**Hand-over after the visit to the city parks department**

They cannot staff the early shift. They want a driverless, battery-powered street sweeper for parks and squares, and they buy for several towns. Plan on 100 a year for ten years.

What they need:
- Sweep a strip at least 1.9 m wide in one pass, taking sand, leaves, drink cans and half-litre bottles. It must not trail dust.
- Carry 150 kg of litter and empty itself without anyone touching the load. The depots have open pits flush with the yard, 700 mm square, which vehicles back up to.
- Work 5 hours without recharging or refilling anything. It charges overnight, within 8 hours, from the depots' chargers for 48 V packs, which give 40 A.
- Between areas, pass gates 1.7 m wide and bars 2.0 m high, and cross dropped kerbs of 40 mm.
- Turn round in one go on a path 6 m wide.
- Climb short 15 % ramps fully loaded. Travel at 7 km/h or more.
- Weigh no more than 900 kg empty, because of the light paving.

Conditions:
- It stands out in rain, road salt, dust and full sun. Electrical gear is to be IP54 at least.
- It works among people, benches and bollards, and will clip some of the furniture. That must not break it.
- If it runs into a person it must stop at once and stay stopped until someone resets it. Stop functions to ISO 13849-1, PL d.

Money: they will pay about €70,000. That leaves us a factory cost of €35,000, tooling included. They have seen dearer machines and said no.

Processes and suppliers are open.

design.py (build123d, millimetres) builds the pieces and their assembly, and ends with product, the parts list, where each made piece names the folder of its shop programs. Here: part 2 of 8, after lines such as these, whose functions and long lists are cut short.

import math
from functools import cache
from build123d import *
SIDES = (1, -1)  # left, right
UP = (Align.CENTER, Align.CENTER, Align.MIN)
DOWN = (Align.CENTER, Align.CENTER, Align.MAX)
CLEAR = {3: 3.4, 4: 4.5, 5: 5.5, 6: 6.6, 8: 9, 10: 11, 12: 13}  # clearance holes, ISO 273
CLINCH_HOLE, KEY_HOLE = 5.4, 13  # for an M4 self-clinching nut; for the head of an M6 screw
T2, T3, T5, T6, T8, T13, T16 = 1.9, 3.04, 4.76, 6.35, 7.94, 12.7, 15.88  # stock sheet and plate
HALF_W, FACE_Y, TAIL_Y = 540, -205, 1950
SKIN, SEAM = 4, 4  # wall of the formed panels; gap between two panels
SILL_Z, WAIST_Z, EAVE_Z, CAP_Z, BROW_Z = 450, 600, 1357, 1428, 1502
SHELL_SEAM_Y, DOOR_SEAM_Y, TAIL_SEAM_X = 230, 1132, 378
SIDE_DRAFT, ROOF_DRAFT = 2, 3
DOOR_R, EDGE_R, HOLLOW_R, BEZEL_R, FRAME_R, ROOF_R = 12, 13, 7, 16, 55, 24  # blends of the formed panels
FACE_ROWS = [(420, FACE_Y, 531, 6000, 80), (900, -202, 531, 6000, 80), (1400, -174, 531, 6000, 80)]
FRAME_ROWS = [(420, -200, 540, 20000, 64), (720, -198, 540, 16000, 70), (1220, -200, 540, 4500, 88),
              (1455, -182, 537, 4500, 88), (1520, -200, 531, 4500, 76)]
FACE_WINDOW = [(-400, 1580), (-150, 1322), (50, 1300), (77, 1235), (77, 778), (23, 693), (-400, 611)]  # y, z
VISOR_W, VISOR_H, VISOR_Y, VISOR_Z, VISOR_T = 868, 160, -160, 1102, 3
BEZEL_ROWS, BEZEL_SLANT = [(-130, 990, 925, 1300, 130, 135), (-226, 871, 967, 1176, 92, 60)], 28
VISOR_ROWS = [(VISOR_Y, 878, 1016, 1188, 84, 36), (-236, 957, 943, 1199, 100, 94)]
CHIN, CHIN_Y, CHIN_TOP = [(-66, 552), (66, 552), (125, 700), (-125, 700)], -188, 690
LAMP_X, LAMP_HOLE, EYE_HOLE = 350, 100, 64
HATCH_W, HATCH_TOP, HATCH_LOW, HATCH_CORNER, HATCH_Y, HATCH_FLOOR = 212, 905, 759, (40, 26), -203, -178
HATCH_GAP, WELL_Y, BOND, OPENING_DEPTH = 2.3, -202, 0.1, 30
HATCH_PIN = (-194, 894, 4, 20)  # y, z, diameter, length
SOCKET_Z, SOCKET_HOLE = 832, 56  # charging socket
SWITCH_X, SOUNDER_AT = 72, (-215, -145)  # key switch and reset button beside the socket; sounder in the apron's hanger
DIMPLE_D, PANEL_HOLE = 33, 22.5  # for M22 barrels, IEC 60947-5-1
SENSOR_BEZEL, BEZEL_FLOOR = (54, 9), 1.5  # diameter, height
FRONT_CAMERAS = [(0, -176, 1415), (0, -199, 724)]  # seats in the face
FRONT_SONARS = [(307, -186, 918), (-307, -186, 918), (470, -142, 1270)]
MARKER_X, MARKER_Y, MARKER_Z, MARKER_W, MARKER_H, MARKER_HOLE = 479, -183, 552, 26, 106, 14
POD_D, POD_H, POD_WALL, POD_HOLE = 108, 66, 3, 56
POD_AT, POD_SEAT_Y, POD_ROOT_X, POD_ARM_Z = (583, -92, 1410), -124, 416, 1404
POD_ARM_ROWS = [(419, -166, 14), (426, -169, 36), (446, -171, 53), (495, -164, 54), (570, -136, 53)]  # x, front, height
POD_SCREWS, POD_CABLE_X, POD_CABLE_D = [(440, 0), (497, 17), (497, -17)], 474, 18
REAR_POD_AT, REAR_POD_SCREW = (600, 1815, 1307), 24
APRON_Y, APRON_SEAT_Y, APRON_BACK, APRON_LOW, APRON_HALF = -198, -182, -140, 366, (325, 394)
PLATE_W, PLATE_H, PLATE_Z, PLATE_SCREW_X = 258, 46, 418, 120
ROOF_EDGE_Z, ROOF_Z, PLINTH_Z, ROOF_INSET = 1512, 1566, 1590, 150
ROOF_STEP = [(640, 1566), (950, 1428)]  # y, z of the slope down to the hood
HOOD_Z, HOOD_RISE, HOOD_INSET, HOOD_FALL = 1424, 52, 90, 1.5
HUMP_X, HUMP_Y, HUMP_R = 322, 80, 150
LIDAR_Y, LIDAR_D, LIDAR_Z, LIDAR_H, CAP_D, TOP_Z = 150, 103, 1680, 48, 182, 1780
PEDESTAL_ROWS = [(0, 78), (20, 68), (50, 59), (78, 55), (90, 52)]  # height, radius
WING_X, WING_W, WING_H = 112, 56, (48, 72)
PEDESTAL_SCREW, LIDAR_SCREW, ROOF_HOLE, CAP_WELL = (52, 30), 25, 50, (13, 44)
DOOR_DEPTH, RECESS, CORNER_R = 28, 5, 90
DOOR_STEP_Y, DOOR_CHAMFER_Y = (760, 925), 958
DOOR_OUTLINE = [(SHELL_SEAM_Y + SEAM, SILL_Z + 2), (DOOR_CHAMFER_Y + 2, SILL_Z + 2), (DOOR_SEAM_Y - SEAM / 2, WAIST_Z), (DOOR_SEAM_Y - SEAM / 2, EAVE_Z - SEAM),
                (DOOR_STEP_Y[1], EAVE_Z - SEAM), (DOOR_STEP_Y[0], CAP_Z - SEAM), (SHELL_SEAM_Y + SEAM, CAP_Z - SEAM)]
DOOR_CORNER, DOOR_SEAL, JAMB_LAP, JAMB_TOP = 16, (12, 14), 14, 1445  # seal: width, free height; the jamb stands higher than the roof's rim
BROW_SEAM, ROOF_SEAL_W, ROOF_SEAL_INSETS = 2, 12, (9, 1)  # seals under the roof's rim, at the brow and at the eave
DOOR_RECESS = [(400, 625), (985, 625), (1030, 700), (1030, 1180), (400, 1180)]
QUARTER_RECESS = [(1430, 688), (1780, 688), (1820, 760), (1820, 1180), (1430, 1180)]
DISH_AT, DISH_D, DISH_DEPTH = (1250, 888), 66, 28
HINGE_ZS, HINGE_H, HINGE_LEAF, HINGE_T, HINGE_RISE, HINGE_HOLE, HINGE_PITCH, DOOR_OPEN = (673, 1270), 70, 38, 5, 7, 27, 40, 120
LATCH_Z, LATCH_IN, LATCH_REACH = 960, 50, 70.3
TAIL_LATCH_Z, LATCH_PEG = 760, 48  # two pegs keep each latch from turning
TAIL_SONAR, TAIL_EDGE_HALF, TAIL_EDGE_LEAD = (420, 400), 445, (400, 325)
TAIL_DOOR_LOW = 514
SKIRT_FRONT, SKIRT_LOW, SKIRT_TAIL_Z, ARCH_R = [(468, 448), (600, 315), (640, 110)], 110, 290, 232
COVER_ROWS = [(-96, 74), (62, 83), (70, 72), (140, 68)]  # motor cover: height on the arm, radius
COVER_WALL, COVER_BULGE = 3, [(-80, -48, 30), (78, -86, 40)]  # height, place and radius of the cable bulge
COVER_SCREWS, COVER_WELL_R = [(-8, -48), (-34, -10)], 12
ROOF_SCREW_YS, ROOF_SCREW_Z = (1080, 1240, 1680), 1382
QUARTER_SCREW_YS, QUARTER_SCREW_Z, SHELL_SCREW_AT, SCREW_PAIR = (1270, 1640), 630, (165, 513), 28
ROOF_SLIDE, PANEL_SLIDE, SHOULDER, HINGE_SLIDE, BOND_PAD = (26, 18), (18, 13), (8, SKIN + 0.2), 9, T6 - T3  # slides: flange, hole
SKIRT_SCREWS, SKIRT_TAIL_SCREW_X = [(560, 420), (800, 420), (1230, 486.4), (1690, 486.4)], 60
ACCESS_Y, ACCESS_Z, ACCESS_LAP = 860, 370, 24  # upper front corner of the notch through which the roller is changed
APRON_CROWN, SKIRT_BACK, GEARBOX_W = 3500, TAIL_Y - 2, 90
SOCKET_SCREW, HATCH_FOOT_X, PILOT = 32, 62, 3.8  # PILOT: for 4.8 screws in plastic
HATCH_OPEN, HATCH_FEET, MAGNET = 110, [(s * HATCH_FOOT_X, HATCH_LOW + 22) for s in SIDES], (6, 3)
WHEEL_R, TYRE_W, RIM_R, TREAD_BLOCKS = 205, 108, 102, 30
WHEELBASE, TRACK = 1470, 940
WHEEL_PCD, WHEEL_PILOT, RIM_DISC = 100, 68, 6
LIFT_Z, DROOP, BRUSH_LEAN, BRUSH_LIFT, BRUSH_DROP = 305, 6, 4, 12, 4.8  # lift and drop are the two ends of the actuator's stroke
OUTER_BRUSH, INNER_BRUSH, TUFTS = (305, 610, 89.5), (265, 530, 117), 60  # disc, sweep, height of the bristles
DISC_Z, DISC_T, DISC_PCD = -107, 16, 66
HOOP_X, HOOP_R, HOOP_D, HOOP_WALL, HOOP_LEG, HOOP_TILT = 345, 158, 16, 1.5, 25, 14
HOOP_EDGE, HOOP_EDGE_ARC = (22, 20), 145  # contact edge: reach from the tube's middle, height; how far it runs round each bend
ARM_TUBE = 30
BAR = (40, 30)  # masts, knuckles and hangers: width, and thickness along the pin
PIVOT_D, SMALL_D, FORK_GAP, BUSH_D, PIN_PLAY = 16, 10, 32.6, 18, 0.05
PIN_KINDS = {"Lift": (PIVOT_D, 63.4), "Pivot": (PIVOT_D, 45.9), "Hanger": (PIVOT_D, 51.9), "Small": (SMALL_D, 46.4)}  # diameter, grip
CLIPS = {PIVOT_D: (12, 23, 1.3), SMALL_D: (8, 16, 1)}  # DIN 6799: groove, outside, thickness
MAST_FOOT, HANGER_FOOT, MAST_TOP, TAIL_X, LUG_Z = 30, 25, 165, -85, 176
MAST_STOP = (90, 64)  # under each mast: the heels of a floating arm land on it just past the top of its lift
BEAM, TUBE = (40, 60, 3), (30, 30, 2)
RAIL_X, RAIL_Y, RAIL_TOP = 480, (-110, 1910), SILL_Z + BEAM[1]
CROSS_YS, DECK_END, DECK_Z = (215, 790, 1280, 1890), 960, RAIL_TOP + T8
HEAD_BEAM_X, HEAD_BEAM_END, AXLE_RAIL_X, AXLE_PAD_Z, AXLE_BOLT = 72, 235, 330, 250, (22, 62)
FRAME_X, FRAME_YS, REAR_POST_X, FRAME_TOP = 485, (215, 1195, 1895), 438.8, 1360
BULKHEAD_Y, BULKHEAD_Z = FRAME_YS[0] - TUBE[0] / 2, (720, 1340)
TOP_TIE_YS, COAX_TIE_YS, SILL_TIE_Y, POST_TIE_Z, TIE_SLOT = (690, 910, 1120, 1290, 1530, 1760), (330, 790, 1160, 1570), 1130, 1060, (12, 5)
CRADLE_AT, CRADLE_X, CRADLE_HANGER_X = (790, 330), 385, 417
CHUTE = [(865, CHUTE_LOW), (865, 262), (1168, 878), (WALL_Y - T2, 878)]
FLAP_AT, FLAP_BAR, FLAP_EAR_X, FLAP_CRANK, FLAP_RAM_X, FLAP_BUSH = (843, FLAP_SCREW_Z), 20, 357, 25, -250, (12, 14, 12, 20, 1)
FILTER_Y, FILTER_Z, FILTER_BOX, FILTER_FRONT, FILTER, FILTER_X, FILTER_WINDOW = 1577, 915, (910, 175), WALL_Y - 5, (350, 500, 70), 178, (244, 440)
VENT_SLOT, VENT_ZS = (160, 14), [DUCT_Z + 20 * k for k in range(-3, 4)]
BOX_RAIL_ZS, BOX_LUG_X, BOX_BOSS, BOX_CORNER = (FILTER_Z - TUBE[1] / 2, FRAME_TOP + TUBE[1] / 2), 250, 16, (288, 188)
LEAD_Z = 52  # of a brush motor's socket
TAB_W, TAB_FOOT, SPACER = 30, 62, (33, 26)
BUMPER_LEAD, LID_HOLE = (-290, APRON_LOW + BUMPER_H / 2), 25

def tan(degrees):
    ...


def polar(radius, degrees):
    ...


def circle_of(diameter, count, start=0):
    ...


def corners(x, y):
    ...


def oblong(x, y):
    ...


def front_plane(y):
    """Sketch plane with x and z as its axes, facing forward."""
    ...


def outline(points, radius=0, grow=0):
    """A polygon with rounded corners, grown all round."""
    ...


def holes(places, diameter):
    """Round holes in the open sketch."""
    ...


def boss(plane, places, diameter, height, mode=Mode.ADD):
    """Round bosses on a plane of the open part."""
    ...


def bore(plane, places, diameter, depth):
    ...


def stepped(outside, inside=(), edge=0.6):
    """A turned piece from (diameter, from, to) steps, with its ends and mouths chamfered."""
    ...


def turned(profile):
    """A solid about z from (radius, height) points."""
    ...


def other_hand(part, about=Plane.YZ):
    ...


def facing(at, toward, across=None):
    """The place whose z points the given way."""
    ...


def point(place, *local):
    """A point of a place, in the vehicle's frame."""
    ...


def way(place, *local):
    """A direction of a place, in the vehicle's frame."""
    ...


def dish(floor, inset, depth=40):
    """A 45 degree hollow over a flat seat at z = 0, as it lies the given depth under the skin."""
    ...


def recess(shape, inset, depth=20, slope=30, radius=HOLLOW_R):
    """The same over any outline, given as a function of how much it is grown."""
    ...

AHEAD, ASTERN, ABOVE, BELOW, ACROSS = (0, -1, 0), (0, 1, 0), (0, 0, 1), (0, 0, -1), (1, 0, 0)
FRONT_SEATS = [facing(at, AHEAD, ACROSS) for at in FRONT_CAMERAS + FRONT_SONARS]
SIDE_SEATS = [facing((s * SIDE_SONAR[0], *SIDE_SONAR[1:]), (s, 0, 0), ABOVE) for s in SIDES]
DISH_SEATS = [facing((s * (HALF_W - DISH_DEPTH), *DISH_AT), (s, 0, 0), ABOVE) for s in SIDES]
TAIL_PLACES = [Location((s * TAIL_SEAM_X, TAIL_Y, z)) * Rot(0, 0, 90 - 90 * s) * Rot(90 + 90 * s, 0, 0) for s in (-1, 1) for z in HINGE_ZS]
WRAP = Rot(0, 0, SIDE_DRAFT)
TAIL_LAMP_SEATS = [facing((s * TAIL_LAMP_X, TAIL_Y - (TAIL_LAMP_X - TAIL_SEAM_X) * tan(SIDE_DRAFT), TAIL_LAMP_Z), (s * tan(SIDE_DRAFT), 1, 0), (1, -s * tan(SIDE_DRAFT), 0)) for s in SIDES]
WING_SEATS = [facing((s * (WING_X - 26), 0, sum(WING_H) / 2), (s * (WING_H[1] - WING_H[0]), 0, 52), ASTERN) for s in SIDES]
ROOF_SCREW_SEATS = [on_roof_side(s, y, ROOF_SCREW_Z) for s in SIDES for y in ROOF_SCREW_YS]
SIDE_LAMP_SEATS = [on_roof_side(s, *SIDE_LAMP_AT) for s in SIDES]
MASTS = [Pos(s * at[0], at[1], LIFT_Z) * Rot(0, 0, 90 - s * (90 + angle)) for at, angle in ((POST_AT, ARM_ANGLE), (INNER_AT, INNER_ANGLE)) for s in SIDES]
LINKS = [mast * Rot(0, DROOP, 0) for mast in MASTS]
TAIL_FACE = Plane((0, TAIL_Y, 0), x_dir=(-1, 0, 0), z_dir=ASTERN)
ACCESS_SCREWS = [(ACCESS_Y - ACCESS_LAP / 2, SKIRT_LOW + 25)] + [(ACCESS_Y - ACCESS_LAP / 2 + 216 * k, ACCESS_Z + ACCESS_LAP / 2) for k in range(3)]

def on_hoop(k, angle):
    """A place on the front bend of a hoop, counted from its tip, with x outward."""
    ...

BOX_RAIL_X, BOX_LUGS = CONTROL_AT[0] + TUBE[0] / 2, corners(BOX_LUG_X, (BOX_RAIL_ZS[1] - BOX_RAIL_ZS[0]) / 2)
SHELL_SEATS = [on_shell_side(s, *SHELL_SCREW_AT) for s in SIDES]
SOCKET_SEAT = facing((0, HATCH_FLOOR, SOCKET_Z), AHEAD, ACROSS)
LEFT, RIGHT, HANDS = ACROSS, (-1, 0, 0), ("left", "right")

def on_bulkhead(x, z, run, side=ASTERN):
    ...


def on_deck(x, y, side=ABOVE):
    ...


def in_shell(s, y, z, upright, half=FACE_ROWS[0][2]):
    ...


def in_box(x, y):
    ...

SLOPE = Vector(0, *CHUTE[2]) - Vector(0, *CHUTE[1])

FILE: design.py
# bonded tie mounts: carrier, place with x along the bundle, the bundle's diameter
MOUNTS = {
    **{f"trunk {n}": (*on_bulkhead(x, 965, ACROSS), 15) for n, x in enumerate((110, -220), 1)},
    **{f"across {n}": (*on_bulkhead(x, 930, ACROSS), 11) for n, x in enumerate((-190, 40, 290), 1)},
    **{f"box {n}": (*in_box(*at), d) for n, (at, d) in enumerate((((200, 15), 15), ((40, 15), 12), ((-150, 15), 7), ((70, 163), 10), ((-180, 110), 10)), 1)},
    "front 1": (*on_bulkhead(-400, 990, ABOVE, AHEAD), 11), "front 2": (*on_bulkhead(-300, 745, ACROSS, AHEAD), 4),
    "chin": (*on_bulkhead(190, 930, ABOVE, AHEAD), 3), "drop": (*on_bulkhead(-220, 760, ABOVE), 14), "deck front": (*on_deck(-468, 460), 14), "deck rear": (*on_deck(-468, 900), 14),
    "deck corner": ("Deck-1", facing((-300, 262, DECK_Z), ABOVE, ACROSS), 14), "deck middle": (*on_deck(-468, 680), 14), "lane middle": (*on_deck(8, 660), 9),
    "lane front": (*on_deck(8, 420), 6), "lane rear": (*on_deck(8, 880), 9), "roller": (*on_deck(50, 480, BELOW), 10), "pump tie": (*on_deck(120, 235), 5),
    **{f"dump {n}": ("Filter rail-1", facing((REAR_POST_X, y, FILTER_Z - TUBE[1]), BELOW, ASTERN), 5) for n, y in enumerate((1340, 1620), 1)},
    "chute": ("Chute-1", facing(Vector(-60, *CHUTE[1]) + 0.66 * SLOPE, (0, -SLOPE.Z, SLOPE.Y), SLOPE), 9),
    "lift": ("Deck-1", facing((-90, 545, RAIL_TOP), BELOW, ACROSS), 7),
    "inverter": ("Cross member-3", facing((-393, CROSS_YS[2], SILL_Z), BELOW, ASTERN), 14),
    "flap": ("Flap hanger-1", facing((FLAP_RAM_X + BAR[1] / 2 + T8, 803, 380), LEFT, ABOVE), 6),
    "roller drop": (*on_bulkhead(-40, 745, ABOVE), 10), "computer": (*on_bulkhead(-80, 1265, ACROSS, AHEAD), 6), "beacon": (*in_shell(-1, -60, 1270, True), 4)}
for k, (s, hand) in enumerate(zip(SIDES, HANDS)):
    MOUNTS.update({
        f"{hand} bulkhead": (*on_bulkhead(s * 380, 745, ABOVE), 11),
        f"{hand} cross": ("Cross member-1", facing((s * 380, CROSS_YS[0] + BEAM[0] / 2, 468), ASTERN, ABOVE), 10),
        f"{hand} rail": (f"Side rail-{k + 1}", facing((s * (RAIL_X - BEAM[0] / 2), 75, 480), (-s, 0, 0), ASTERN), 11),
        f"{hand} outer mast": (f"Outer mast-{k + 1}", MASTS[k] * facing((BAR[0] / 2, 0, 105), ACROSS, ABOVE), 11),
        f"{hand} inner mast": (f"Inner mast-{k + 1}", MASTS[k + 2] * facing((BAR[0] / 2, 0, 110), ACROSS, ABOVE), 7),
        f"{hand} hose": (f"Head beam-{k + 1}", facing((s * HEAD_BEAM_X, 195, DECK_Z + BEAM[1]), ABOVE, ACROSS), 6),
        f"{hand} visor": ("Front shell-1", facing((s * 220, VISOR_Y + SKIN, 1034), ASTERN, ACROSS), 8),
        f"{hand} wall": (*in_shell(s, -12, 945, False), 8), f"{hand} cheek": (*in_shell(s, -60, 610, True, HALF_W), 4)})
# ties round the frame's tubes: tube, the bundle's middle, its way
TUBE_MID, TUBE_TOP = FRAME_TOP + TUBE[1] / 2, FRAME_TOP + TUBE[1]
TUBE_TIES = {
    "sill": ("Side rail-2", (BEAM[0] / 2 - RAIL_X + 7.5, SILL_TIE_Y, 480), ASTERN),
    **{f"filter {n}": ("Cross tube-4", (x, FRAME_YS[1] - 18.5, FILTER_Z - 8), ACROSS) for n, x in enumerate((-150, 250), 1)},
    **{name: ("Lower box rail-1", (BOX_RAIL_X + 20.5 * x, y, BOX_RAIL_ZS[0] + 20.5 * z), ASTERN)
       for name, x, y, z in (("left zone", 0, 380, 1), ("right zone 1", -1, 630, 0), ("right zone 2", -1, 335, 0), ("middle zone", 0, 1070, -1))},
    **{f"fan {n}": ("Upper box rail-1", (BOX_RAIL_X + 5, y, FRAME_TOP - 4), ASTERN) for n, y in enumerate((420, 750, 1080), 1)},
    **{f"over {n}": ("Cross tube-2", (x, FRAME_YS[1], FRAME_TOP - 3), ACROSS) for n, x in enumerate((-235, 60, 360), 1)},
    **{f"aerial {n}": ("Cross tube-1", (x, BULKHEAD_Y - 1.5, TUBE_MID), ACROSS) for n, x in enumerate((110, -160), 1)},
    **{f"coax {n}": ("Cross tube-1", (x, FRAME_YS[0], TUBE_TOP + 1.5), ACROSS) for n, x in enumerate((150, -210), 1)},
    **{f"coax {n}": ("Top rail-2", (8 - FRAME_X, y, TUBE_TOP + 1.5), ASTERN) for n, y in enumerate(COAX_TIE_YS, 3)}}
for k, (s, hand) in enumerate(zip(SIDES, HANDS)):
    TUBE_TIES.update({
        f"{hand} arm": (f"Arm tube-{k + 1}", point(LINKS[k], 250, 0, ARM_TUBE / 2 + 5), way(LINKS[k], 1, 0, 0)),
        f"{hand} hoop": (f"Guard hoop-{k + 1}", point(on_hoop(k, 160), 0, 0, HOOP_D / 2 + 3), way(on_hoop(k, 160), 0, s, 0)),
        f"{hand} post": (f"Post-{k + 1}", (s * FRAME_X, FRAME_YS[1] + 16.5, POST_TIE_Z), ABOVE),
        **{f"{hand} top {n}": (f"Top rail-{k + 1}", (s * FRAME_X, y, FRAME_TOP - 3), ASTERN) for n, y in enumerate(TOP_TIE_YS, 1)},
        **{f"{hand} corner {n}": (f"Post-{k + 3}", (s * (REAR_POST_X + 16.5), FRAME_YS[2], z), ABOVE) for n, z in enumerate((1150, 950), 1)},
        f"{hand} corner 3": (f"Post-{k + 3}", (s * REAR_POST_X, FRAME_YS[2] - 17.5, 570), ABOVE)})
# nets on the boards' plugs, from pin 1
ZONE_PLUGS = {"J1": ["GND", "+24V"], "J2": ["CANH", "CANL"], "J3": ["FUSED1", "A1", "A2", "A3", "FUSED2", "LOW1", "B1", "B2", "B3", "LOW2"],
              "J4": ["REF"] * 3 + ["POS1", "POS2", "POS3", "SPEED1", "SPEED2"] + ["GND"] * 4 + ["SENSE", "TRIP", "DIR1", "DIR2"]}
SIGNALS = [f"SONAR{n}" for n in range(1, 6)] + ["ANGLE", "SONAR6", "SONAR7"]
MAIN_PLUGS = {"J1": ["+24V", "GND", "CANH", "CANL"], "J2": ["LAMPS"] * 6 + ["HEAD", "HEAD", "MARKL", "MARKR", "BEACON", "SOUNDER"], "J3": ["SENSORS"] * 6 + SIGNALS[:6] + ["GND"] * 6,
              "J4": ["LAMPS"] * 5 + ["SENSORS", "SENSORS", "SONAR6"] + ["TAIL"] * 4 + ["BEACON", "GND", "GND", "SONAR7"],
              "J5": ["SENSORS", "GND", "ASK", "RUN", "CANH", "CANL"], "J6": ["COMPUTER", "GND", "CANH", "CANL"]}


# ======== Skin. A form with inset 0 is a panel's outside; with inset SKIN it is its inside and its forming tool.


def nose_plan(front, half, crown, corner, inset=0, back=SHELL_SEAM_Y):
    """Plan of the nose: a crowned front, round corners and drafted sides."""
    side = lambda y: half - inset + (y - SHELL_SEAM_Y) * tan(SIDE_DRAFT)
    with BuildSketch() as plan:
        Polygon((-side(front - 10), front - 10), (side(front - 10), front - 10), (side(back), back), (-side(back), back), align=None)
        with Locations((0, front + crown)):
            Circle(crown - inset, mode=Mode.INTERSECT)
        fillet(plan.vertices().sort_by(Axis.Y)[:2], corner - inset)
    return plan.sketch


def nose_loft(rows, inset, back, ruled):
    with BuildPart() as nose:
        for z, *plan in rows:
            with BuildSketch(Plane.XY.offset(z)):
                add(nose_plan(*plan, inset, back))
        loft(ruled=ruled)
    return nose.part


def visor_loft(rows, grow):
    """A straight-sided solid between two sections along y, with every face moved out by grow."""
    back, front = rows
    depth, (cos, sin) = back[0] - front[0], polar(1, BEZEL_SLANT)
    reaches = [(width / 2, low, high, width / 2 * sin - (low + rise) * cos) for _, width, low, high, _, rise in rows]
    side, down, up, slant = (grow * math.hypot(1, (a - b) / depth) for a, b in zip(*reaches))
    with BuildPart() as solid:
        for t in (-grow / depth, 1 + grow / depth):
            y, width, low, high, corner, rise = (a + (b - a) * t for a, b in zip(back, front))
            x, low, rise = width / 2 + side, low - down, rise + down + (side * sin - slant) / cos
            half = [(x - rise * cos / sin, low), (x, low + rise), (x, high + up)]
            with BuildSketch(front_plane(y)):
                add(outline(half + [(-x, z) for x, z in half[::-1]], corner + grow))
        loft(ruled=True)
    return solid.part


def hatch_outline(grow):
    half, (run, rise) = HATCH_W / 2, HATCH_CORNER
    side = [(half - run, HATCH_LOW), (half, HATCH_LOW + rise), (half, HATCH_TOP)]
    return outline(side + [(-x, z) for x, z in side[::-1]], 6, grow)


@cache
def front_shell_form(inset, back=SHELL_SEAM_Y):
    with BuildPart() as chin:
        with Locations(front_plane(CHIN_Y)):
            add(recess(lambda grow: outline(CHIN, 15, grow), inset, 28, 19, 20))
        split(bisect_by=Plane((0, FACE_Y + inset, CHIN_TOP), z_dir=(0, -1, -tan(7.5))))
    with BuildPart() as eyes:
        add(visor_loft(VISOR_ROWS, inset))
        fillet(eyes.faces().sort_by(Axis.Y)[-1].edges(), HOLLOW_R + inset)
    dimple, pod_seat = dish(DIMPLE_D, inset, 30), recess(lambda grow: outline(oblong(100, 33), 30, grow), inset, 70, 86)
    with BuildPart() as face:
        add(nose_loft(FACE_ROWS, inset, back - 20, False))
        add(visor_loft(BEZEL_ROWS, -inset))
        fillet(face.edges(Select.NEW), HOLLOW_R + inset)
        for hollow, radius in [(eyes.part, BEZEL_R)] + [(at * dimple, EDGE_R) for at in FRONT_SEATS[1:] + SIDE_SEATS]:
            add(hollow, mode=Mode.SUBTRACT)
            fillet(face.edges(Select.NEW), radius - inset)
        add(chin.part, mode=Mode.SUBTRACT)
        fillet(face.edges(Select.NEW).sort_by(Axis.Z)[0], 24 - inset)
    with BuildPart() as form:
        add(nose_loft(FRAME_ROWS, inset, back, True))  # brow, pillars and cheeks
        with BuildSketch(Plane.YZ):
            add(outline(FACE_WINDOW, 60, inset))
        extrude(amount=HALF_W + 20, both=True, mode=Mode.SUBTRACT)
        fillet(form.edges(Select.NEW), FRAME_R - inset)
        split(bisect_by=Plane.YZ, keep=Keep.BOTTOM)
        mirror(about=Plane.YZ)
        add(face.part)
        for hollow in [FRONT_SEATS[0] * dimple] + [facing((s * (POD_ROOT_X + 95), POD_SEAT_Y, POD_ARM_Z), AHEAD, ACROSS) * pod_seat for s in SIDES]:
            add(hollow, mode=Mode.SUBTRACT)
            fillet(form.edges(Select.NEW), EDGE_R - inset)
    return form.part


def make_front_shell():
    with BuildPart() as shell:
        add(front_shell_form(0))
        add(front_shell_form(SKIN, SHELL_SEAM_Y + 30), mode=Mode.SUBTRACT)
        with Locations((0, 0, SILL_Z)):
            Box(3 * HALF_W, 2 * HALF_W, BROW_Z - SILL_Z, align=UP, mode=Mode.INTERSECT)
        for x, y, z, diameter in front_shell_holes():
            with BuildSketch(Plane((x, y, z), z_dir=AHEAD)):
                Circle(diameter / 2)
        with BuildSketch(*SIDE_SEATS):
            Circle(PANEL_HOLE / 2)
        extrude(amount=-SKIN - 1, mode=Mode.SUBTRACT)
        for seat in SHELL_SEATS:
            bore(Plane(seat).offset(1), [(0, 0), (0, -SCREW_PAIR)], PANEL_SLIDE[1], -SKIN - 2)
        for opening in front_shell_openings():
            extrude(opening, amount=-OPENING_DEPTH, mode=Mode.SUBTRACT)
    return shell.part


def front_shell_openings():
    """For the charging well and the two marker lamps."""
    ahead = front_plane(FACE_Y - 5)
    lamps = [ahead * Pos(s * MARKER_X, MARKER_Z) * outline(oblong(MARKER_W / 2, MARKER_H / 2), 5, BOND) for s in SIDES]
    return [ahead * hatch_outline(HATCH_GAP + SKIN + BOND), *lamps]


def front_shell_holes():
    """x, y of the seat, z and diameter of every hole that looks ahead."""
    found = [(*at, PANEL_HOLE) for at in FRONT_CAMERAS + FRONT_SONARS] + [(0, VISOR_Y, VISOR_Z, EYE_HOLE)]
    for s in SIDES:
        found += [(s * LAMP_X, VISOR_Y, VISOR_Z, LAMP_HOLE), (s * POD_CABLE_X, POD_SEAT_Y, POD_ARM_Z, POD_CABLE_D)]
        found += [(s * x, POD_SEAT_Y, POD_ARM_Z + z, CLEAR[5]) for x, z in POD_SCREWS]
    return found


def make_visor():
    with BuildPart() as visor:
        with BuildSketch():
            SlotOverall(VISOR_W, VISOR_H)
            holes([(s * LAMP_X, 0) for s in SIDES], LAMP_HOLE)
            holes([(0, 0)], EYE_HOLE)
        extrude(amount=VISOR_T)
    return visor.part


def make_sensor_bezel():
    """A cup that fills the dimple round a camera or sonar, whose nut clamps it."""
    (diameter, height), floor, hole = SENSOR_BEZEL, DIMPLE_D / 2, PANEL_HOLE / 2
    return turned([(hole, 0), (floor, 0), (diameter / 2, height - 1), (diameter / 2, height), (diameter / 2 - 4, height), (floor, height - 4), (floor, BEZEL_FLOOR), (hole, BEZEL_FLOOR)])


def make_charging_well():
    with BuildPart() as well:
        for y, grow, depth in ((WELL_Y, 0, HATCH_FLOOR + SKIN - WELL_Y), (WELL_Y + 8, 10, 5)):  # cup and bonding flange
            with BuildSketch(front_plane(y)):
                add(hatch_outline(HATCH_GAP + SKIN + grow))
            extrude(amount=-depth)
        with BuildSketch(front_plane(WELL_Y)):
            add(hatch_outline(HATCH_GAP))
        extrude(amount=WELL_Y - HATCH_FLOOR, mode=Mode.SUBTRACT)
        bore(Plane(SOCKET_SEAT), [(0, 0)], SOCKET_HOLE, -SKIN)
        bore(Plane(SOCKET_SEAT), corners(SOCKET_SCREW, SOCKET_SCREW), CLEAR[5], -SKIN)
        bore(Plane(SOCKET_SEAT), [(s * SWITCH_X, 0) for s in SIDES], PANEL_HOLE, -SKIN)
        bore(Plane.YZ.offset(-HATCH_W), [HATCH_PIN[:2]], HATCH_PIN[2] + 0.3, 2 * HATCH_W)
        boss(front_plane(HATCH_FLOOR), HATCH_FEET, 14, -SKIN - 2)
        bore(front_plane(HATCH_FLOOR), HATCH_FEET, MAGNET[0] + 0.2, -MAGNET[1])
    return well.part


def make_hatch():
    pin_y, pin_z, pin_d, _ = HATCH_PIN
    with BuildPart() as hatch:
        with BuildSketch(front_plane(HATCH_Y)):
            add(hatch_outline(-2))
            split(bisect_by=Plane.XZ.offset(-pin_z))
        extrude(amount=-3)
        boss(Plane.YZ.offset(2 - HATCH_W / 2), [(pin_y, pin_z)], 2 * (pin_y - HATCH_Y) + 1, HATCH_W - 4)  # knuckle
        boss(Plane.YZ.offset(-1 - HATCH_W / 2), [(pin_y, pin_z)], 8, HATCH_W + 2)
        boss(front_plane(HATCH_Y + 3), HATCH_FEET, 14, HATCH_Y + 3 - HATCH_FLOOR)
        bore(front_plane(HATCH_FLOOR), HATCH_FEET, MAGNET[0] + 0.2, MAGNET[1])
        with Locations((0, HATCH_Y + 44, HATCH_LOW + 2)):  # finger scoop
            with BuildPart(mode=Mode.PRIVATE) as scoop:
                Sphere(54)
                split(bisect_by=Plane.XZ.offset(42))
                split(bisect_by=Plane.XY)
            add(scoop.part)
            Sphere(51, mode=Mode.SUBTRACT)
        for s in SIDES:
            bore(Plane.YZ.offset(s * (HATCH_W / 2 + 1)), [(pin_y, pin_z)], pin_d + 0.1, -s * 13)
    return hatch.part


@cache
def apron_form(inset, past=0):
    lean = (APRON_HALF[1] - APRON_HALF[0]) / (SILL_Z - APRON_LOW)
    with BuildPart() as form:
        for z in (APRON_LOW - 12 - past, SILL_Z + 12 + past):
            half = APRON_HALF[0] + lean * (z - APRON_LOW) - inset * math.hypot(1, lean)
            with BuildSketch(Plane.XY.offset(z)) as plan:
                add(outline([(s * (half + (y - APRON_BACK) * tan(8)), y) for s, y in ((-1, APRON_Y - 5), (1, APRON_Y - 5), (1, APRON_BACK + past), (-1, APRON_BACK + past))]))
                with Locations((0, APRON_Y + APRON_CROWN)):
                    Circle(APRON_CROWN - inset, mode=Mode.INTERSECT)
                fillet(plan.vertices().sort_by(Axis.Y)[:2], 20 - inset)
        loft(ruled=True)
        half, rise = PLATE_W / 2 + 6, APRON_SEAT_Y - APRON_Y + 2
        for y, wide, low in ((APRON_SEAT_Y, half, 0), (APRON_SEAT_Y - rise, half + 75, 4)):  # seat of the number plate
            with BuildSketch(front_plane(y + inset)):
                with Locations((0, PLATE_Z - PLATE_H / 2 - 2 - low - 0.8 * inset)):
                    Rectangle(2 * wide + inset / 4, 120, align=(Align.CENTER, Align.MIN))
        loft(ruled=True, mode=Mode.SUBTRACT)
        fillet(form.edges(Select.NEW).sort_by(Axis.Z)[0], 5 - inset)
    return form.part


def make_apron():
    with BuildPart() as apron:
        add(apron_form(0))
        add(apron_form(SKIN, 10), mode=Mode.SUBTRACT)
        with Locations((0, 0, APRON_LOW)):
            Box(2 * HALF_W, HALF_W, SILL_Z - 1 - APRON_LOW, align=UP, mode=Mode.INTERSECT)
        bore(front_plane(APRON_Y), [(s * PLATE_SCREW_X, PLATE_Z) for s in SIDES], CLEAR[6], -30)
        bore(front_plane(APRON_Y), [BUMPER_LEAD], MARKER_HOLE, -30)
    return apron.part


def make_number_plate():
    with BuildPart() as plate:
        with BuildSketch():
            RectangleRounded(PLATE_W, PLATE_H, 4)
            holes([(s * PLATE_SCREW_X, 0) for s in SIDES], CLEAR[6])
        extrude(amount=T2)
    return plate.part


def roof_plan(inset, tail=TAIL_Y):
    """The roof's outline at the eave, drawn in by inset."""
    front, _, crown, corner = FRAME_ROWS[-1][1:]
    half, nose = HALF_W - inset, HALF_W - inset + (FACE_Y - 30 - SHELL_SEAM_Y) * tan(SIDE_DRAFT)
    side = [(nose, FACE_Y - 30), (half, SHELL_SEAM_Y), (half, tail - inset)]
    with BuildSketch() as plan:
        add(outline(side + [(-x, y) for x, y in side[::-1]]))
        with Locations((0, front - 3 + crown)):
            Circle(crown - inset, mode=Mode.INTERSECT)
        fillet(plan.vertices().sort_by(Axis.Y)[:2], max(corner - inset, 20))
        fillet(plan.vertices().sort_by(Axis.Y)[-2:], max(CORNER_R - inset, 20))
    return plan.sketch


def roof_loft(rows, inset, under=0):
    """A straight-sided solid between two (height, inset) rows."""
    (low, wide), (high, narrow) = rows
    lean = (narrow - wide) / (high - low)
    with BuildPart() as solid:
        for z in (low - inset * bool(under), high - inset):
            with BuildSketch(Plane.XY.offset(z)):
                add(roof_plan(wide + lean * (z - low) + inset * math.hypot(1, lean)))
        loft(ruled=True)
        if under:
            fillet(solid.faces().sort_by(Axis.Z)[-1].edges(), 2 * ROOF_R - inset)
            extrude(solid.faces().sort_by(Axis.Z)[0], amount=under)
    return solid.part


@cache
def roof_form(inset, past=0):
    (step_y, step_z), (foot_y, foot_z) = ROOF_STEP
    fall = Plane((0, step_y, step_z), z_dir=(0, step_z - foot_z, foot_y - step_y)).offset(-inset)
    with BuildPart() as cap:
        add(roof_loft([(ROOF_EDGE_Z - (ROOF_Z - ROOF_EDGE_Z) / 8, 8 - ROOF_INSET / 8), (ROOF_Z, 8 + ROOF_INSET)], inset, 250))
        split(bisect_by=fall, keep=Keep.BOTTOM)
        fillet(cap.faces().filter_by(fall).edges().filter_by_position(Axis.Z, ROOF_EDGE_Z, TOP_Z), 1.5 * ROOF_R - inset)
    hood = roof_loft([(HOOD_Z - HOOD_RISE / 3, 4 - HOOD_INSET / 3), (HOOD_Z + HOOD_RISE, 4 + HOOD_INSET)], inset, 200)
    with BuildPart() as form:
        add(hood.rotate(Axis((0, foot_y, HOOD_Z), ACROSS), -HOOD_FALL))
        split(bisect_by=front_plane(step_y), keep=Keep.BOTTOM)
        add(cap.part)
        fillet(form.edges(Select.NEW).sort_by(Axis.Z)[-1], ROOF_R + inset)
        add(roof_loft([(EAVE_Z - past, -past * tan(ROOF_DRAFT)), (EAVE_Z + 300, 300 * tan(ROOF_DRAFT))], inset), mode=Mode.INTERSECT)
        fillet(form.edges(Select.NEW), ROOF_R - inset)
        with Locations(*[(s * HUMP_X, HUMP_Y, PLINTH_Z - 1) for s in SIDES]):
            add(hump(inset))
        fillet(form.edges(Select.NEW), ROOF_R + inset)
        for drop in (0, 45):  # plinth of the pedestal
            with BuildSketch(Plane.XY.offset(PLINTH_Z - inset - drop)):
                with Locations((0, LIDAR_Y)):
                    grown = 2 * (6 + drop / tan(30) - inset * tan(15))
                    SlotOverall(2 * WING_X + 12 + grown, 2 * PEDESTAL_ROWS[0][1] + 4 + grown)
        loft(ruled=True)
        fillet(form.edges(Select.NEW), ROOF_R + inset)
        fillet(form.faces().sort_by(Axis.Z)[-1].edges(), ROOF_R - inset)
    return form.part


def hump(inset):
    """Radome over a satellite antenna: a flat cone with a round tip."""
    radius, slope = HUMP_R - inset, 27
    (x, z), (run, drop) = polar(radius, 90 - slope), polar(130, slope)
    with BuildPart() as solid:
        with BuildSketch(Plane.XZ):
            with BuildLine():
                RadiusArc((0, -inset), (x, z - HUMP_R), radius)
                Polyline((x, z - HUMP_R), (x + run, z - HUMP_R - drop), (0, z - HUMP_R - drop), (0, -inset))
            make_face()
        revolve(axis=Axis.Z)
    return solid.part


ROOF_RIM = [(FACE_Y - 20, BROW_Z + BROW_SEAM), (SHELL_SEAM_Y + SEAM, BROW_Z + BROW_SEAM), (SHELL_SEAM_Y + SEAM, CAP_Z), (DOOR_STEP_Y[0], CAP_Z), (DOOR_STEP_Y[1], EAVE_Z)]


def make_roof():
    with BuildPart() as roof:
        add(roof_form(0))
        add(roof_form(SKIN, 20), mode=Mode.SUBTRACT)
        with BuildSketch(Plane.YZ):
            add(outline(ROOF_RIM + [(ROOF_RIM[-1][0], EAVE_Z - 10), (ROOF_RIM[0][0], EAVE_Z - 10)]))
        extrude(amount=HALF_W + 10, both=True, mode=Mode.SUBTRACT)
        top = Plane((0, LIDAR_Y, PLINTH_Z))
        bore(top, [(0, 0)], ROOF_HOLE, -10)
        bore(top, corners(*PEDESTAL_SCREW), CLEAR[5], -10)
        with Locations(*ROOF_SCREW_SEATS):
            Cylinder(ROOF_SLIDE[1] / 2, 3 * SKIN, mode=Mode.SUBTRACT)
        with Locations(*SIDE_LAMP_SEATS):
            Cylinder(MARKER_HOLE / 2, 3 * SKIN, mode=Mode.SUBTRACT)
    return roof.part


def roof_seal(inset, seam, start, end):
    """The stretch between two corners of a strip under the roof's rim; its seam squeezes it by a third."""
    with BuildPart() as strip:
        with BuildSketch():
            add(roof_plan(inset))
            add(roof_plan(inset + ROOF_SEAL_W), mode=Mode.SUBTRACT)
            add(outline([start, (end[0], start[1]), end, (start[0], end[1])]), mode=Mode.INTERSECT)
        extrude(amount=0.75 * seam, both=True)
    return strip.part


def make_brow_seal():
    """Its ends turn down into the seams behind the front shell."""
    outer, drop = HALF_W - ROOF_SEAL_INSETS[0], BROW_Z + BROW_SEAM / 2 - CAP_Z
    leg = [(x + z * tan(ROOF_DRAFT), -z) for x, z in ((outer, 0), (outer, drop), (outer - ROOF_SEAL_W, drop), (outer - ROOF_SEAL_W, 0))]
    with BuildPart() as seal:
        add(roof_seal(ROOF_SEAL_INSETS[0], BROW_SEAM, (-HALF_W, FACE_Y), (HALF_W, SHELL_SEAM_Y)))
        with BuildSketch(front_plane(SHELL_SEAM_Y + SEAM / 2)):
            for s in SIDES:
                add(outline([(s * x, z) for x, z in leg]))
        extrude(amount=0.75 * SEAM, both=True)
    return seal.part


def make_eave_seal():
    return roof_seal(ROOF_SEAL_INSETS[1], SEAM, (TAIL_SEAM_X + SEAM / 2, DOOR_SEAM_Y + SEAM / 2), (HALF_W, TAIL_Y))


def tray(plane, points, inset, past):
    """A door skin with a rounded, drafted flange all round; the plane is its outer face."""
    with BuildPart() as form:
        for depth in (DOOR_DEPTH + past, inset):
            with BuildSketch(plane.offset(-depth)):
                add(outline(points, DOOR_CORNER, (depth - DOOR_DEPTH) * tan(3) - inset))
        loft(ruled=True)
        fillet(form.faces().sort_by(Axis((0, 0, 0), plane.z_dir))[-1].edges(), DOOR_R - inset)
    return form.part


@cache
def side_door_form(inset, past=0):
    with BuildPart() as form:
        add(tray(Plane.YZ.offset(HALF_W), DOOR_OUTLINE, inset, past))
        with Locations(Plane.YZ.offset(HALF_W - RECESS)):
            add(recess(lambda grow: outline(DOOR_RECESS, 40, grow), inset, radius=10), mode=Mode.SUBTRACT)
        fillet(form.edges(Select.NEW), 20 - inset)
    return form.part


@cache
def make_left_door():
    with BuildPart() as door:
        add(side_door_form(0))
        add(side_door_form(SKIN, 15), mode=Mode.SUBTRACT)
        face = Plane.YZ.offset(HALF_W)
        bore(face, [(DOOR_SEAM_Y - HINGE_HOLE, z + s * HINGE_PITCH / 2) for z in HINGE_ZS for s in SIDES], HINGE_SLIDE, -10)
        bore(face, [(SHELL_SEAM_Y + LATCH_IN, LATCH_Z + s * LATCH_PEG) for s in SIDES], CLEAR[6], -10)
        bore(face, [(SHELL_SEAM_Y + LATCH_IN, LATCH_Z)], PANEL_HOLE, -10)
    return door.part


def make_right_door():
    return other_hand(make_left_door())


def make_door_seal():
    """A hollow profile on the edge of a side door's flange, drawn solid"""
    width, height = DOOR_SEAL
    with BuildPart() as seal:
        with BuildSketch():
            add(outline(DOOR_OUTLINE, DOOR_CORNER))
            add(outline(DOOR_OUTLINE, DOOR_CORNER, -width), mode=Mode.SUBTRACT)
        extrude(amount=height)
    return seal.part


def make_door_jamb():
    """The face on which a side door's seal shuts"""
    front, back = FRAME_YS[0], FRAME_YS[1]
    with BuildPart() as jamb:
        with BuildSketch():
            add(outline([(front, SILL_Z), (back, SILL_Z), (back, TUBE_MID), (DOOR_STEP_Y[1] + 30, TUBE_MID), (DOOR_STEP_Y[0] + 30, JAMB_TOP), (front, JAMB_TOP)], 4))
            with BuildSketch(mode=Mode.SUBTRACT):
                add(outline(DOOR_OUTLINE, DOOR_CORNER, -JAMB_LAP))
                split(bisect_by=Plane.XZ.offset(-TUBE_MID))
            with Locations((ROOF_SCREW_YS[0], TUBE_MID)):  # round a roof tab
                RectangleRounded(TAB_W + 6, TUBE[1] + 6, 3, mode=Mode.SUBTRACT)
            with Locations(*[(y, TUBE_TOP + 1 if y < sum(DOOR_STEP_Y) / 2 else FRAME_TOP + 1) for y in TOP_TIE_YS + COAX_TIE_YS if y < back], (SILL_TIE_Y, RAIL_TOP + 1)):
                SlotOverall(*TIE_SLOT, mode=Mode.SUBTRACT)
            with Locations((back - TUBE[0] / 2 - 1, POST_TIE_Z)):
                SlotOverall(*TIE_SLOT, rotation=90, mode=Mode.SUBTRACT)
        extrude(amount=T2)
    return jamb.part


@cache
def tail_door_form(inset, past=0):
    half = TAIL_SEAM_X - SEAM / 2
    return tray(TAIL_FACE, [(-half, TAIL_DOOR_LOW), (half, TAIL_DOOR_LOW), (half, EAVE_Z - SEAM), (-half, EAVE_Z - SEAM)], inset, past)


def make_tail_door():
    with BuildPart() as door:
        add(tail_door_form(0))
        add(tail_door_form(SKIN, 15), mode=Mode.SUBTRACT)
        bore(TAIL_FACE, [(TAIL_SEAM_X - HINGE_HOLE, z + s * HINGE_PITCH / 2) for z in HINGE_ZS for s in SIDES], HINGE_SLIDE, -10)
        bore(TAIL_FACE, [(LATCH_IN - TAIL_SEAM_X, TAIL_LATCH_Z + s * LATCH_PEG) for s in SIDES], CLEAR[6], -10)
        bore(TAIL_FACE, [(LATCH_IN - TAIL_SEAM_X, TAIL_LATCH_Z)], PANEL_HOLE, -10)
        with BuildSketch(TAIL_FACE):  # the fan's exhaust
            with Locations(*[(0, z) for z in VENT_ZS]):
                SlotOverall(*VENT_SLOT)
        extrude(amount=-10, mode=Mode.SUBTRACT)
    return door.part


@cache
def quarter_form(inset, past=0):
    inner, front = TAIL_SEAM_X + SEAM / 2 - past, DOOR_SEAM_Y + SEAM / 2 - past
    tail = lambda x: (x, TAIL_Y - inset - (x - TAIL_SEAM_X) * tan(SIDE_DRAFT))
    with BuildPart() as form:
        with BuildSketch(Plane.XY.offset(WAIST_Z - past)) as plan:
            add(outline([(inner, front), (HALF_W - inset, front), tail(HALF_W - inset), tail(inner)]))
            fillet(plan.vertices().group_by(Axis.X)[-1].sort_by(Axis.Y)[-1], CORNER_R - inset)
        extrude(amount=EAVE_Z - SEAM - WAIST_Z + 2 * past)
        with Locations(Plane.YZ.offset(HALF_W - RECESS)):
            add(recess(lambda grow: outline(QUARTER_RECESS, 40, grow), inset, radius=10), mode=Mode.SUBTRACT)
        fillet(form.edges(Select.NEW), 20 - inset)
        with Locations(DISH_SEATS[0]):
            add(dish(DISH_D, inset), mode=Mode.SUBTRACT)
        fillet(form.edges(Select.NEW), BEZEL_R - inset)
    return form.part

@cache
def make_left_quarter_panel():
    _, pod_y, pod_z = REAR_POD_AT
    with BuildPart() as panel:
        add(quarter_form(0))
        add(quarter_form(SKIN, 30), mode=Mode.SUBTRACT)
        face = Plane.YZ.offset(HALF_W)
        bore(face, [(DOOR_SEAM_Y + HINGE_HOLE, z + s * HINGE_PITCH / 2) for z in HINGE_ZS for s in SIDES], HINGE_SLIDE, -10)
        bore(face, [(y, QUARTER_SCREW_Z + up) for y in QUARTER_SCREW_YS for up in (0, SCREW_PAIR)], PANEL_SLIDE[1], -10)
        bore(face, [(pod_y + s * REAR_POD_SCREW, pod_z) for s in SIDES], CLEAR[5], -10)
        bore(face, [(pod_y, pod_z)], POD_CABLE_D, -10)
        bore(face, [DISH_AT], PANEL_HOLE, -DISH_DEPTH - 10)
        with Locations(*[place * WRAP * Pos(HINGE_HOLE, 0, s * HINGE_PITCH / 2) * Rot(90, 0, 0) for place in TAIL_PLACES[2:] for s in SIDES]):
            Cylinder(PANEL_SLIDE[1] / 2, 3 * SKIN, mode=Mode.SUBTRACT)
        with Locations(TAIL_LAMP_SEATS[0]):
            Cylinder(MARKER_HOLE / 2, 3 * SKIN, mode=Mode.SUBTRACT)
    return panel.part


def make_right_quarter_panel():
    return other_hand(make_left_quarter_panel())


def access_outline(lap, low):
    return outline([(ACCESS_Y - lap, low), (WHEELBASE, low), (WHEELBASE, ACCESS_Z + lap), (ACCESS_Y - lap, ACCESS_Z + lap)], 15)


@cache
def make_left_skirt():
    top, back = WAIST_Z - SEAM, SKIRT_BACK
    side = [*SKIRT_FRONT, (WHEELBASE, SKIRT_LOW), (WHEELBASE + ARCH_R + 20, SKIRT_TAIL_Z), (back + 10, SKIRT_TAIL_Z), (back + 10, top), (DOOR_SEAM_Y, top), (DOOR_CHAMFER_Y + SEAM, SKIRT_FRONT[0][1])]
    with BuildPart() as skirt:
        with BuildSketch():
            for inset, mode in ((0, Mode.ADD), (T2, Mode.SUBTRACT)):
                RectangleRounded(2 * (HALF_W - inset), 2 * (back - inset), CORNER_R - inset, mode=mode)
            split(bisect_by=Plane.YZ.offset(SEAM / 2))
        extrude(amount=WAIST_Z)
        with BuildSketch(Plane.YZ):
            add(outline(side, 10))
            holes([(WHEELBASE, WHEEL_R)], 2 * ARCH_R)
        extrude(amount=HALF_W + 10, mode=Mode.INTERSECT)
        with Locations((0, back, TAIL_DOOR_LOW - SEAM)):
            Box(2 * TAIL_SEAM_X + SEAM, 20, 200, align=UP, mode=Mode.SUBTRACT)
        face = Plane.YZ.offset(HALF_W)
        with BuildSketch(face):
            add(access_outline(0, 0))
        extrude(amount=-5, mode=Mode.SUBTRACT)
        bore(face, ACCESS_SCREWS, CLINCH_HOLE, -5)
        bore(face, SKIRT_SCREWS, CLEAR[6], -5)
        for at, hole in (((SKIRT_TAIL_SCREW_X, SKIRT_SCREWS[0][1]), CLEAR[6]), (TAIL_SONAR, PANEL_HOLE), (TAIL_EDGE_LEAD, MARKER_HOLE)):
            bore(front_plane(back), [at], hole, 5)
    return skirt.part


def make_right_skirt():
    return other_hand(make_left_skirt())


def make_access_cover():
    with BuildPart() as cover:
        with BuildSketch():
            add(access_outline(ACCESS_LAP, SKIRT_LOW))
            holes([(WHEELBASE, WHEEL_R)], 2 * ARCH_R)
            holes(ACCESS_SCREWS, CLEAR[4])
        extrude(amount=T2)
    return cover.part


def pod_head(inset):
    with BuildPart() as head:
        Cylinder(POD_D / 2 - inset, POD_H - 2 * inset, rotation=(0, 0, 90))
        fillet(head.edges().filter_by(GeomType.CIRCLE), 8 - inset)
        if inset:
            Cylinder(POD_HOLE / 2, POD_H, align=DOWN)
    return head.part


@cache
def make_left_pod():
    screws = [(x, POD_ARM_Z + z) for x, z in POD_SCREWS]
    with BuildPart() as pod:
        for x, front, height in POD_ARM_ROWS:
            with BuildSketch(Plane.YZ.offset(x)):
                with Locations((front, POD_ARM_Z)):
                    RectangleRounded(80, height, 0.35 * height, align=(Align.MIN, Align.CENTER))
        loft(ruled=True)
        with BuildSketch(Plane.XY.offset(POD_ARM_Z)):  # clear of the shell
            add(outline([(POD_ROOT_X, POD_SEAT_Y - 1), (HALF_W - 10, POD_SEAT_Y - 1), (HALF_W - 10, POD_AT[1]), POD_AT[:2], (POD_AT[0], 0), (POD_ROOT_X, 0)]))
        extrude(amount=POD_H, both=True, mode=Mode.SUBTRACT)
        boss(front_plane(POD_SEAT_Y), screws, 12, 2)
        with Locations(POD_AT):
            add(pod_head(0))
            add(pod_head(POD_WALL), mode=Mode.SUBTRACT)
        with BuildSketch(Plane.XY.offset(POD_ARM_Z)):  # cable way
            with Locations((POD_CABLE_X, POD_SEAT_Y)):
                add(outline([(-10, 1), (-10, -32), (25, -32), (95, -6), (85, 18), (62, 10), (58, -3), (45, -3), (40, 1)]))
        extrude(amount=POD_CABLE_D / 2, both=True, mode=Mode.SUBTRACT)
        bore(front_plane(POD_SEAT_Y), screws, PILOT, 16)
    return pod.part


def make_right_pod():
    return other_hand(make_left_pod())


def make_rear_pod():
    root = Plane.YZ.offset(HALF_W - REAR_POD_AT[0])
    with BuildPart() as pod:
        for reach, width in ((0, 76), (35, 66)):
            with BuildSketch(root.offset(reach)):
                RectangleRounded(width, POD_H - 14, 14)
        loft()
        add(pod_head(0))
        add(pod_head(POD_WALL), mode=Mode.SUBTRACT)
        with BuildSketch(root):  # screw bosses
            with Locations(*[(s * REAR_POD_SCREW, 0) for s in SIDES]):
                Circle(6)
        extrude(amount=22)
        bore(root, [(0, 0)], POD_CABLE_D, 20)
        bore(root, [(s * REAR_POD_SCREW, 0) for s in SIDES], PILOT, 16)
    return pod.part


def pedestal_form(inset):
    height = PEDESTAL_ROWS[-1][0]
    wing = [(WING_X - inset, 0), (WING_X - inset, WING_H[0] - 0.6 * inset), (WING_X - 52, WING_H[1] - 1.1 * inset)]
    with BuildPart() as wings:
        with BuildSketch(Plane.XZ):
            add(outline(wing + [(-x, z) for x, z in wing[::-1]]))
        extrude(amount=WING_W / 2 - inset, both=True)
        fillet(wings.edges().filter_by(Axis.Z), 12 - inset)
    with BuildPart() as form:
        with BuildSketch(Plane.YZ):
            with BuildLine():
                flank = Spline(*[(r - inset, z) for z, r in PEDESTAL_ROWS])
                Polyline(flank @ 1, (0, height), (0, 0), flank @ 0)
            make_face()
        revolve(axis=Axis.Z)
        if inset:
            split(bisect_by=Plane.XY.offset(height - inset), keep=Keep.BOTTOM)
        add(wings.part)
    return form.part


def make_pedestal():
    top = Plane.XY.offset(PEDESTAL_ROWS[-1][0])
    with BuildPart() as room:
        add(pedestal_form(SKIN))
        bore(Plane.XY, corners(PEDESTAL_SCREW[0] + 4, PEDESTAL_SCREW[1] + 4), 26, 22)  # leaves the screw bosses
    with BuildPart() as pedestal:
        add(pedestal_form(0))
        add(room.part, mode=Mode.SUBTRACT)
        bore(Plane.XY, corners(*PEDESTAL_SCREW), PILOT, 16)
        bore(top, [(0, 0)], 30, -SKIN)
        bore(top, corners(LIDAR_SCREW, LIDAR_SCREW), CLEAR[5], -SKIN)
        with Locations(*WING_SEATS):
            Cylinder(MARKER_HOLE / 2, 3 * SKIN, mode=Mode.SUBTRACT)
    return pedestal.part


def make_lidar_cap():
    top = TOP_Z - LIDAR_Z - LIDAR_H
    with BuildPart() as cap:
        add(turned([(CLEAR[6] / 2, 0), (LIDAR_D / 2 + 12, 0), (CAP_D / 2, 14), (CAP_D / 2, 24), (CAP_D / 2 - 22, 43), (CAP_D / 2 - 42, top), (CLEAR[6] / 2, top)]))
        bore(Plane.XY.offset(top), [(0, 0)], CAP_WELL[0], -CAP_WELL[1])
    return cap.part


@cache
def motor_cover_form(inset):
    """The whole cover, with the wells of the screws on its -y side."""
    (low, low_r), shoulder, neck, (top, top_r) = COVER_ROWS
    with BuildPart() as bulge:
        for (z, x, radius), s in zip(COVER_BULGE, SIDES):
            with BuildSketch(Plane((x, 0, z + s * inset), z_dir=(0, s * tan(2), 1), x_dir=ACROSS)):
                Circle(radius - inset)
        loft()
        fillet(bulge.faces().sort_by(Axis.Z)[-1].edges(), 12 - inset)
    with BuildPart() as form:
        with BuildSketch(Plane.YZ) as section:
            add(outline([(0, low - 10), (low_r - inset, low - 10), (shoulder[1] - inset, shoulder[0] - inset / 2), (neck[1] - inset, neck[0] - inset / 2), (top_r - inset, top - 3 - inset), (0, top - inset)]))
            fillet(section.vertices().sort_by(Axis.Y)[-2], 14 - inset)
            fillet(section.vertices().sort_by(Axis.X)[-1], 8 - inset)
        revolve(axis=Axis.Z)
        add(bulge.part)
        for at in COVER_SCREWS:
            with BuildSketch(front_plane(-GEARBOX_W / 2 - COVER_WALL + inset)):
                with Locations(at):
                    Circle(COVER_WELL_R + inset)
            extrude(amount=50, taper=-2, mode=Mode.SUBTRACT)
    return form.part


COVER_FOOT = Plane((0, 0, COVER_ROWS[0][0]), z_dir=(0, tan(1.5), 1))


def arm_notch():
    with BuildPart() as notch:
        with BuildSketch(front_plane(1)):
            with Locations((-100, 0)):
                Rectangle(90, ARM_TUBE + 8)
        extrude(amount=ARM_TUBE / 2 + 4, taper=2)
        with BuildSketch(front_plane(1)):  # the cable's way
            with Locations((-110, LEAD_Z)):
                Rectangle(60, 22)
        extrude(amount=11, taper=2)
    return notch.part


def motor_cover_half(inset):
    with BuildPart() as half:
        add(motor_cover_form(inset))
        split(bisect_by=Plane.XZ)
        split(bisect_by=COVER_FOOT)
    return half.part


@cache
def make_motor_cover_a():
    with BuildPart() as half:
        add(motor_cover_half(0))
        add(motor_cover_form(COVER_WALL), mode=Mode.SUBTRACT)
        add(arm_notch(), mode=Mode.SUBTRACT)
        bore(front_plane(-GEARBOX_W / 2 + 1), COVER_SCREWS, CLEAR[5], COVER_WALL + 2)
    return half.part


def make_motor_cover_b():
    return other_hand(make_motor_cover_a(), Plane.XZ)


# ======== Wheels and brushes


def make_tyre():
    half = TYRE_W / 2
    with BuildPart() as groove:
        with BuildSketch(Plane.YZ.offset(WHEEL_R - 8)):
            step = math.pi * WHEEL_R / TREAD_BLOCKS
            for s in SIDES:
                with Locations((s * step / 2, 0)):
                    add(outline([(-2.5, s * 60), (2.5, s * 60), (2.5, s * 24), (14, s * 3), (9, s * 3), (-2.5, s * 23)]))
        extrude(amount=12)
    with BuildPart() as tyre:
        with BuildSketch(Plane.XZ):
            side = [(RIM_R, half - 12), (RIM_R + 40, half), (WHEEL_R - 22, half), (WHEEL_R - 5, half - 7), (WHEEL_R, half - 34)]
            add(outline(side + [(r, -z) for r, z in side[::-1]]))
        revolve(axis=Axis.Z)
        with PolarLocations(0, TREAD_BLOCKS):
            add(groove.part, mode=Mode.SUBTRACT)
    return tyre.part


def make_bristles(disc, sweep, height):
    """A cone of tufts under z = 0, drawn as one solid"""
    with BuildPart() as tufts:
        for z, radius, furrow in ((0, disc / 2 - 5, 4), (-height, sweep / 2, 12)):
            with BuildSketch(Plane.XY.offset(z)):
                Polygon(*[polar(radius - furrow * (k % 2), 180 * k / TUFTS) for k in range(2 * TUFTS)], align=None)
        loft(ruled=True)
        add(turned([(0, 0), (disc / 2 - 50, 0), (sweep / 2 - 110, -height), (0, -height)]), mode=Mode.SUBTRACT)
    return tufts.part


def brush_disc(diameter):
    with BuildPart() as disc:
        Cylinder(diameter / 2, DISC_T, align=DOWN)
        fillet(disc.edges().sort_by(Axis.Z)[-1], 6)
        bore(Plane.XY, [(0, 0)], 40.4, -DISC_T)
        bore(Plane.XY, circle_of(DISC_PCD, 4, 45), CLEAR[8], -DISC_T)
    return disc.part


def make_guard_hoop():
    start, leg = ARM_TUBE / 2, ARM_TUBE / 2 + HOOP_LEG
    with BuildPart() as hoop:
        with BuildLine():
            Line((0, start), (0, leg))
            ThreePointArc((0, leg), (HOOP_R, leg + HOOP_R), (2 * HOOP_R, leg))
            Line((2 * HOOP_R, leg), (2 * HOOP_R, -leg))
            ThreePointArc((2 * HOOP_R, -leg), (HOOP_R, -leg - HOOP_R), (0, -leg))
            Line((0, -leg), (0, -start))
        with BuildSketch(front_plane(start)):
            Circle(HOOP_D / 2)
            Circle(HOOP_D / 2 - HOOP_WALL, mode=Mode.SUBTRACT)
        sweep()
    return hoop.part


def make_hoop_edge():
    """A hollow profile round the outside of the hoop, drawn solid"""
    leg, (reach, height) = ARM_TUBE / 2 + HOOP_LEG, HOOP_EDGE
    with BuildPart() as edge:
        with BuildSketch(front_plane(leg)) as section:
            with Locations((2 * HOOP_R, 0)):
                SlotOverall(2 * reach, height)
                Circle(HOOP_D / 2, mode=Mode.SUBTRACT)
            split(bisect_by=Plane.YZ.offset(2 * HOOP_R))
        revolve(axis=Axis((HOOP_R, leg, 0), ABOVE), revolution_arc=HOOP_EDGE_ARC)
        extrude(section.sketch, amount=leg, dir=AHEAD)
        mirror(about=Plane.XZ)
    return edge.part


def make_rim():
    half = TYRE_W / 2 - 12
    with BuildPart() as rim:
        side = [(WHEEL_PILOT / 2, RIM_DISC / 2), (RIM_R - 12, RIM_DISC / 2), (RIM_R - 4, 12), (RIM_R - 4, half + 4), (RIM_R + 5, half + 6), (RIM_R + 5, half + 2), (RIM_R, half)]
        add(turned(side + [(r, -z) for r, z in side[::-1]]))
        bore(Plane.XY.offset(-RIM_DISC), circle_of(WHEEL_PCD, 4, 45), CLEAR[12], 2 * RIM_DISC)
        bore(Plane.XY.offset(-RIM_DISC), circle_of(155, 8), 16, 2 * RIM_DISC)
    return rim.part


def headed_pin(kind):
    d, grip = PIN_KINDS[kind]
    groove, _, clip = CLIPS[d]
    end = -grip - clip - 0.1
    return stepped([(d - PIN_PLAY, end - 4, end), (groove, end, -grip), (d - PIN_PLAY, -grip, 0), (d + 7, 0, 4)])


def make_lift_pin():
    return headed_pin("Lift")


def make_pivot_pin():
    return headed_pin("Pivot")


def make_hanger_pin():
    return headed_pin("Hanger")


def make_small_pin():
    return headed_pin("Small")


def bushed_bar(foot, length):
    """Bar with a seat for two bushes at z = 0."""
    with BuildPart() as bar:
        with Locations((0, 0, -foot)):
            Box(*BAR, foot + length, align=UP)
        bore(front_plane(BAR[1]), [(0, 0)], BUSH_D, 2 * BAR[1])
    return bar.part


def make_outer_mast():
    return bushed_bar(MAST_FOOT, MAST_TOP)


def make_inner_mast():
    return bushed_bar(MAST_FOOT, RAIL_TOP - LIFT_Z)


def make_cradle_hanger():
    return bushed_bar(HANGER_FOOT, SILL_Z - CRADLE_AT[1])


def make_mast_stop():
    with BuildPart() as stop:
        with BuildSketch():
            with Locations((BAR[0] / 2 - MAST_STOP[0] / 2, 0)):
                RectangleRounded(*MAST_STOP, 4)
        extrude(amount=T8)
    return stop.part


def make_mast_lug():
    with BuildPart() as lug:
        with BuildSketch():
            add(outline([(10, LUG_Z - 65), (10, LUG_Z - 20), (-22, LUG_Z - 20), (-45, LUG_Z + 15), (TAIL_X - 15, LUG_Z + 15), (TAIL_X - 15, LUG_Z - 14), (TAIL_X + 28, LUG_Z - 14), (-35, LUG_Z - 65)], 6))
            holes([(TAIL_X, LUG_Z)], SMALL_D + 0.3)
        extrude(amount=T8)
    return lug.part
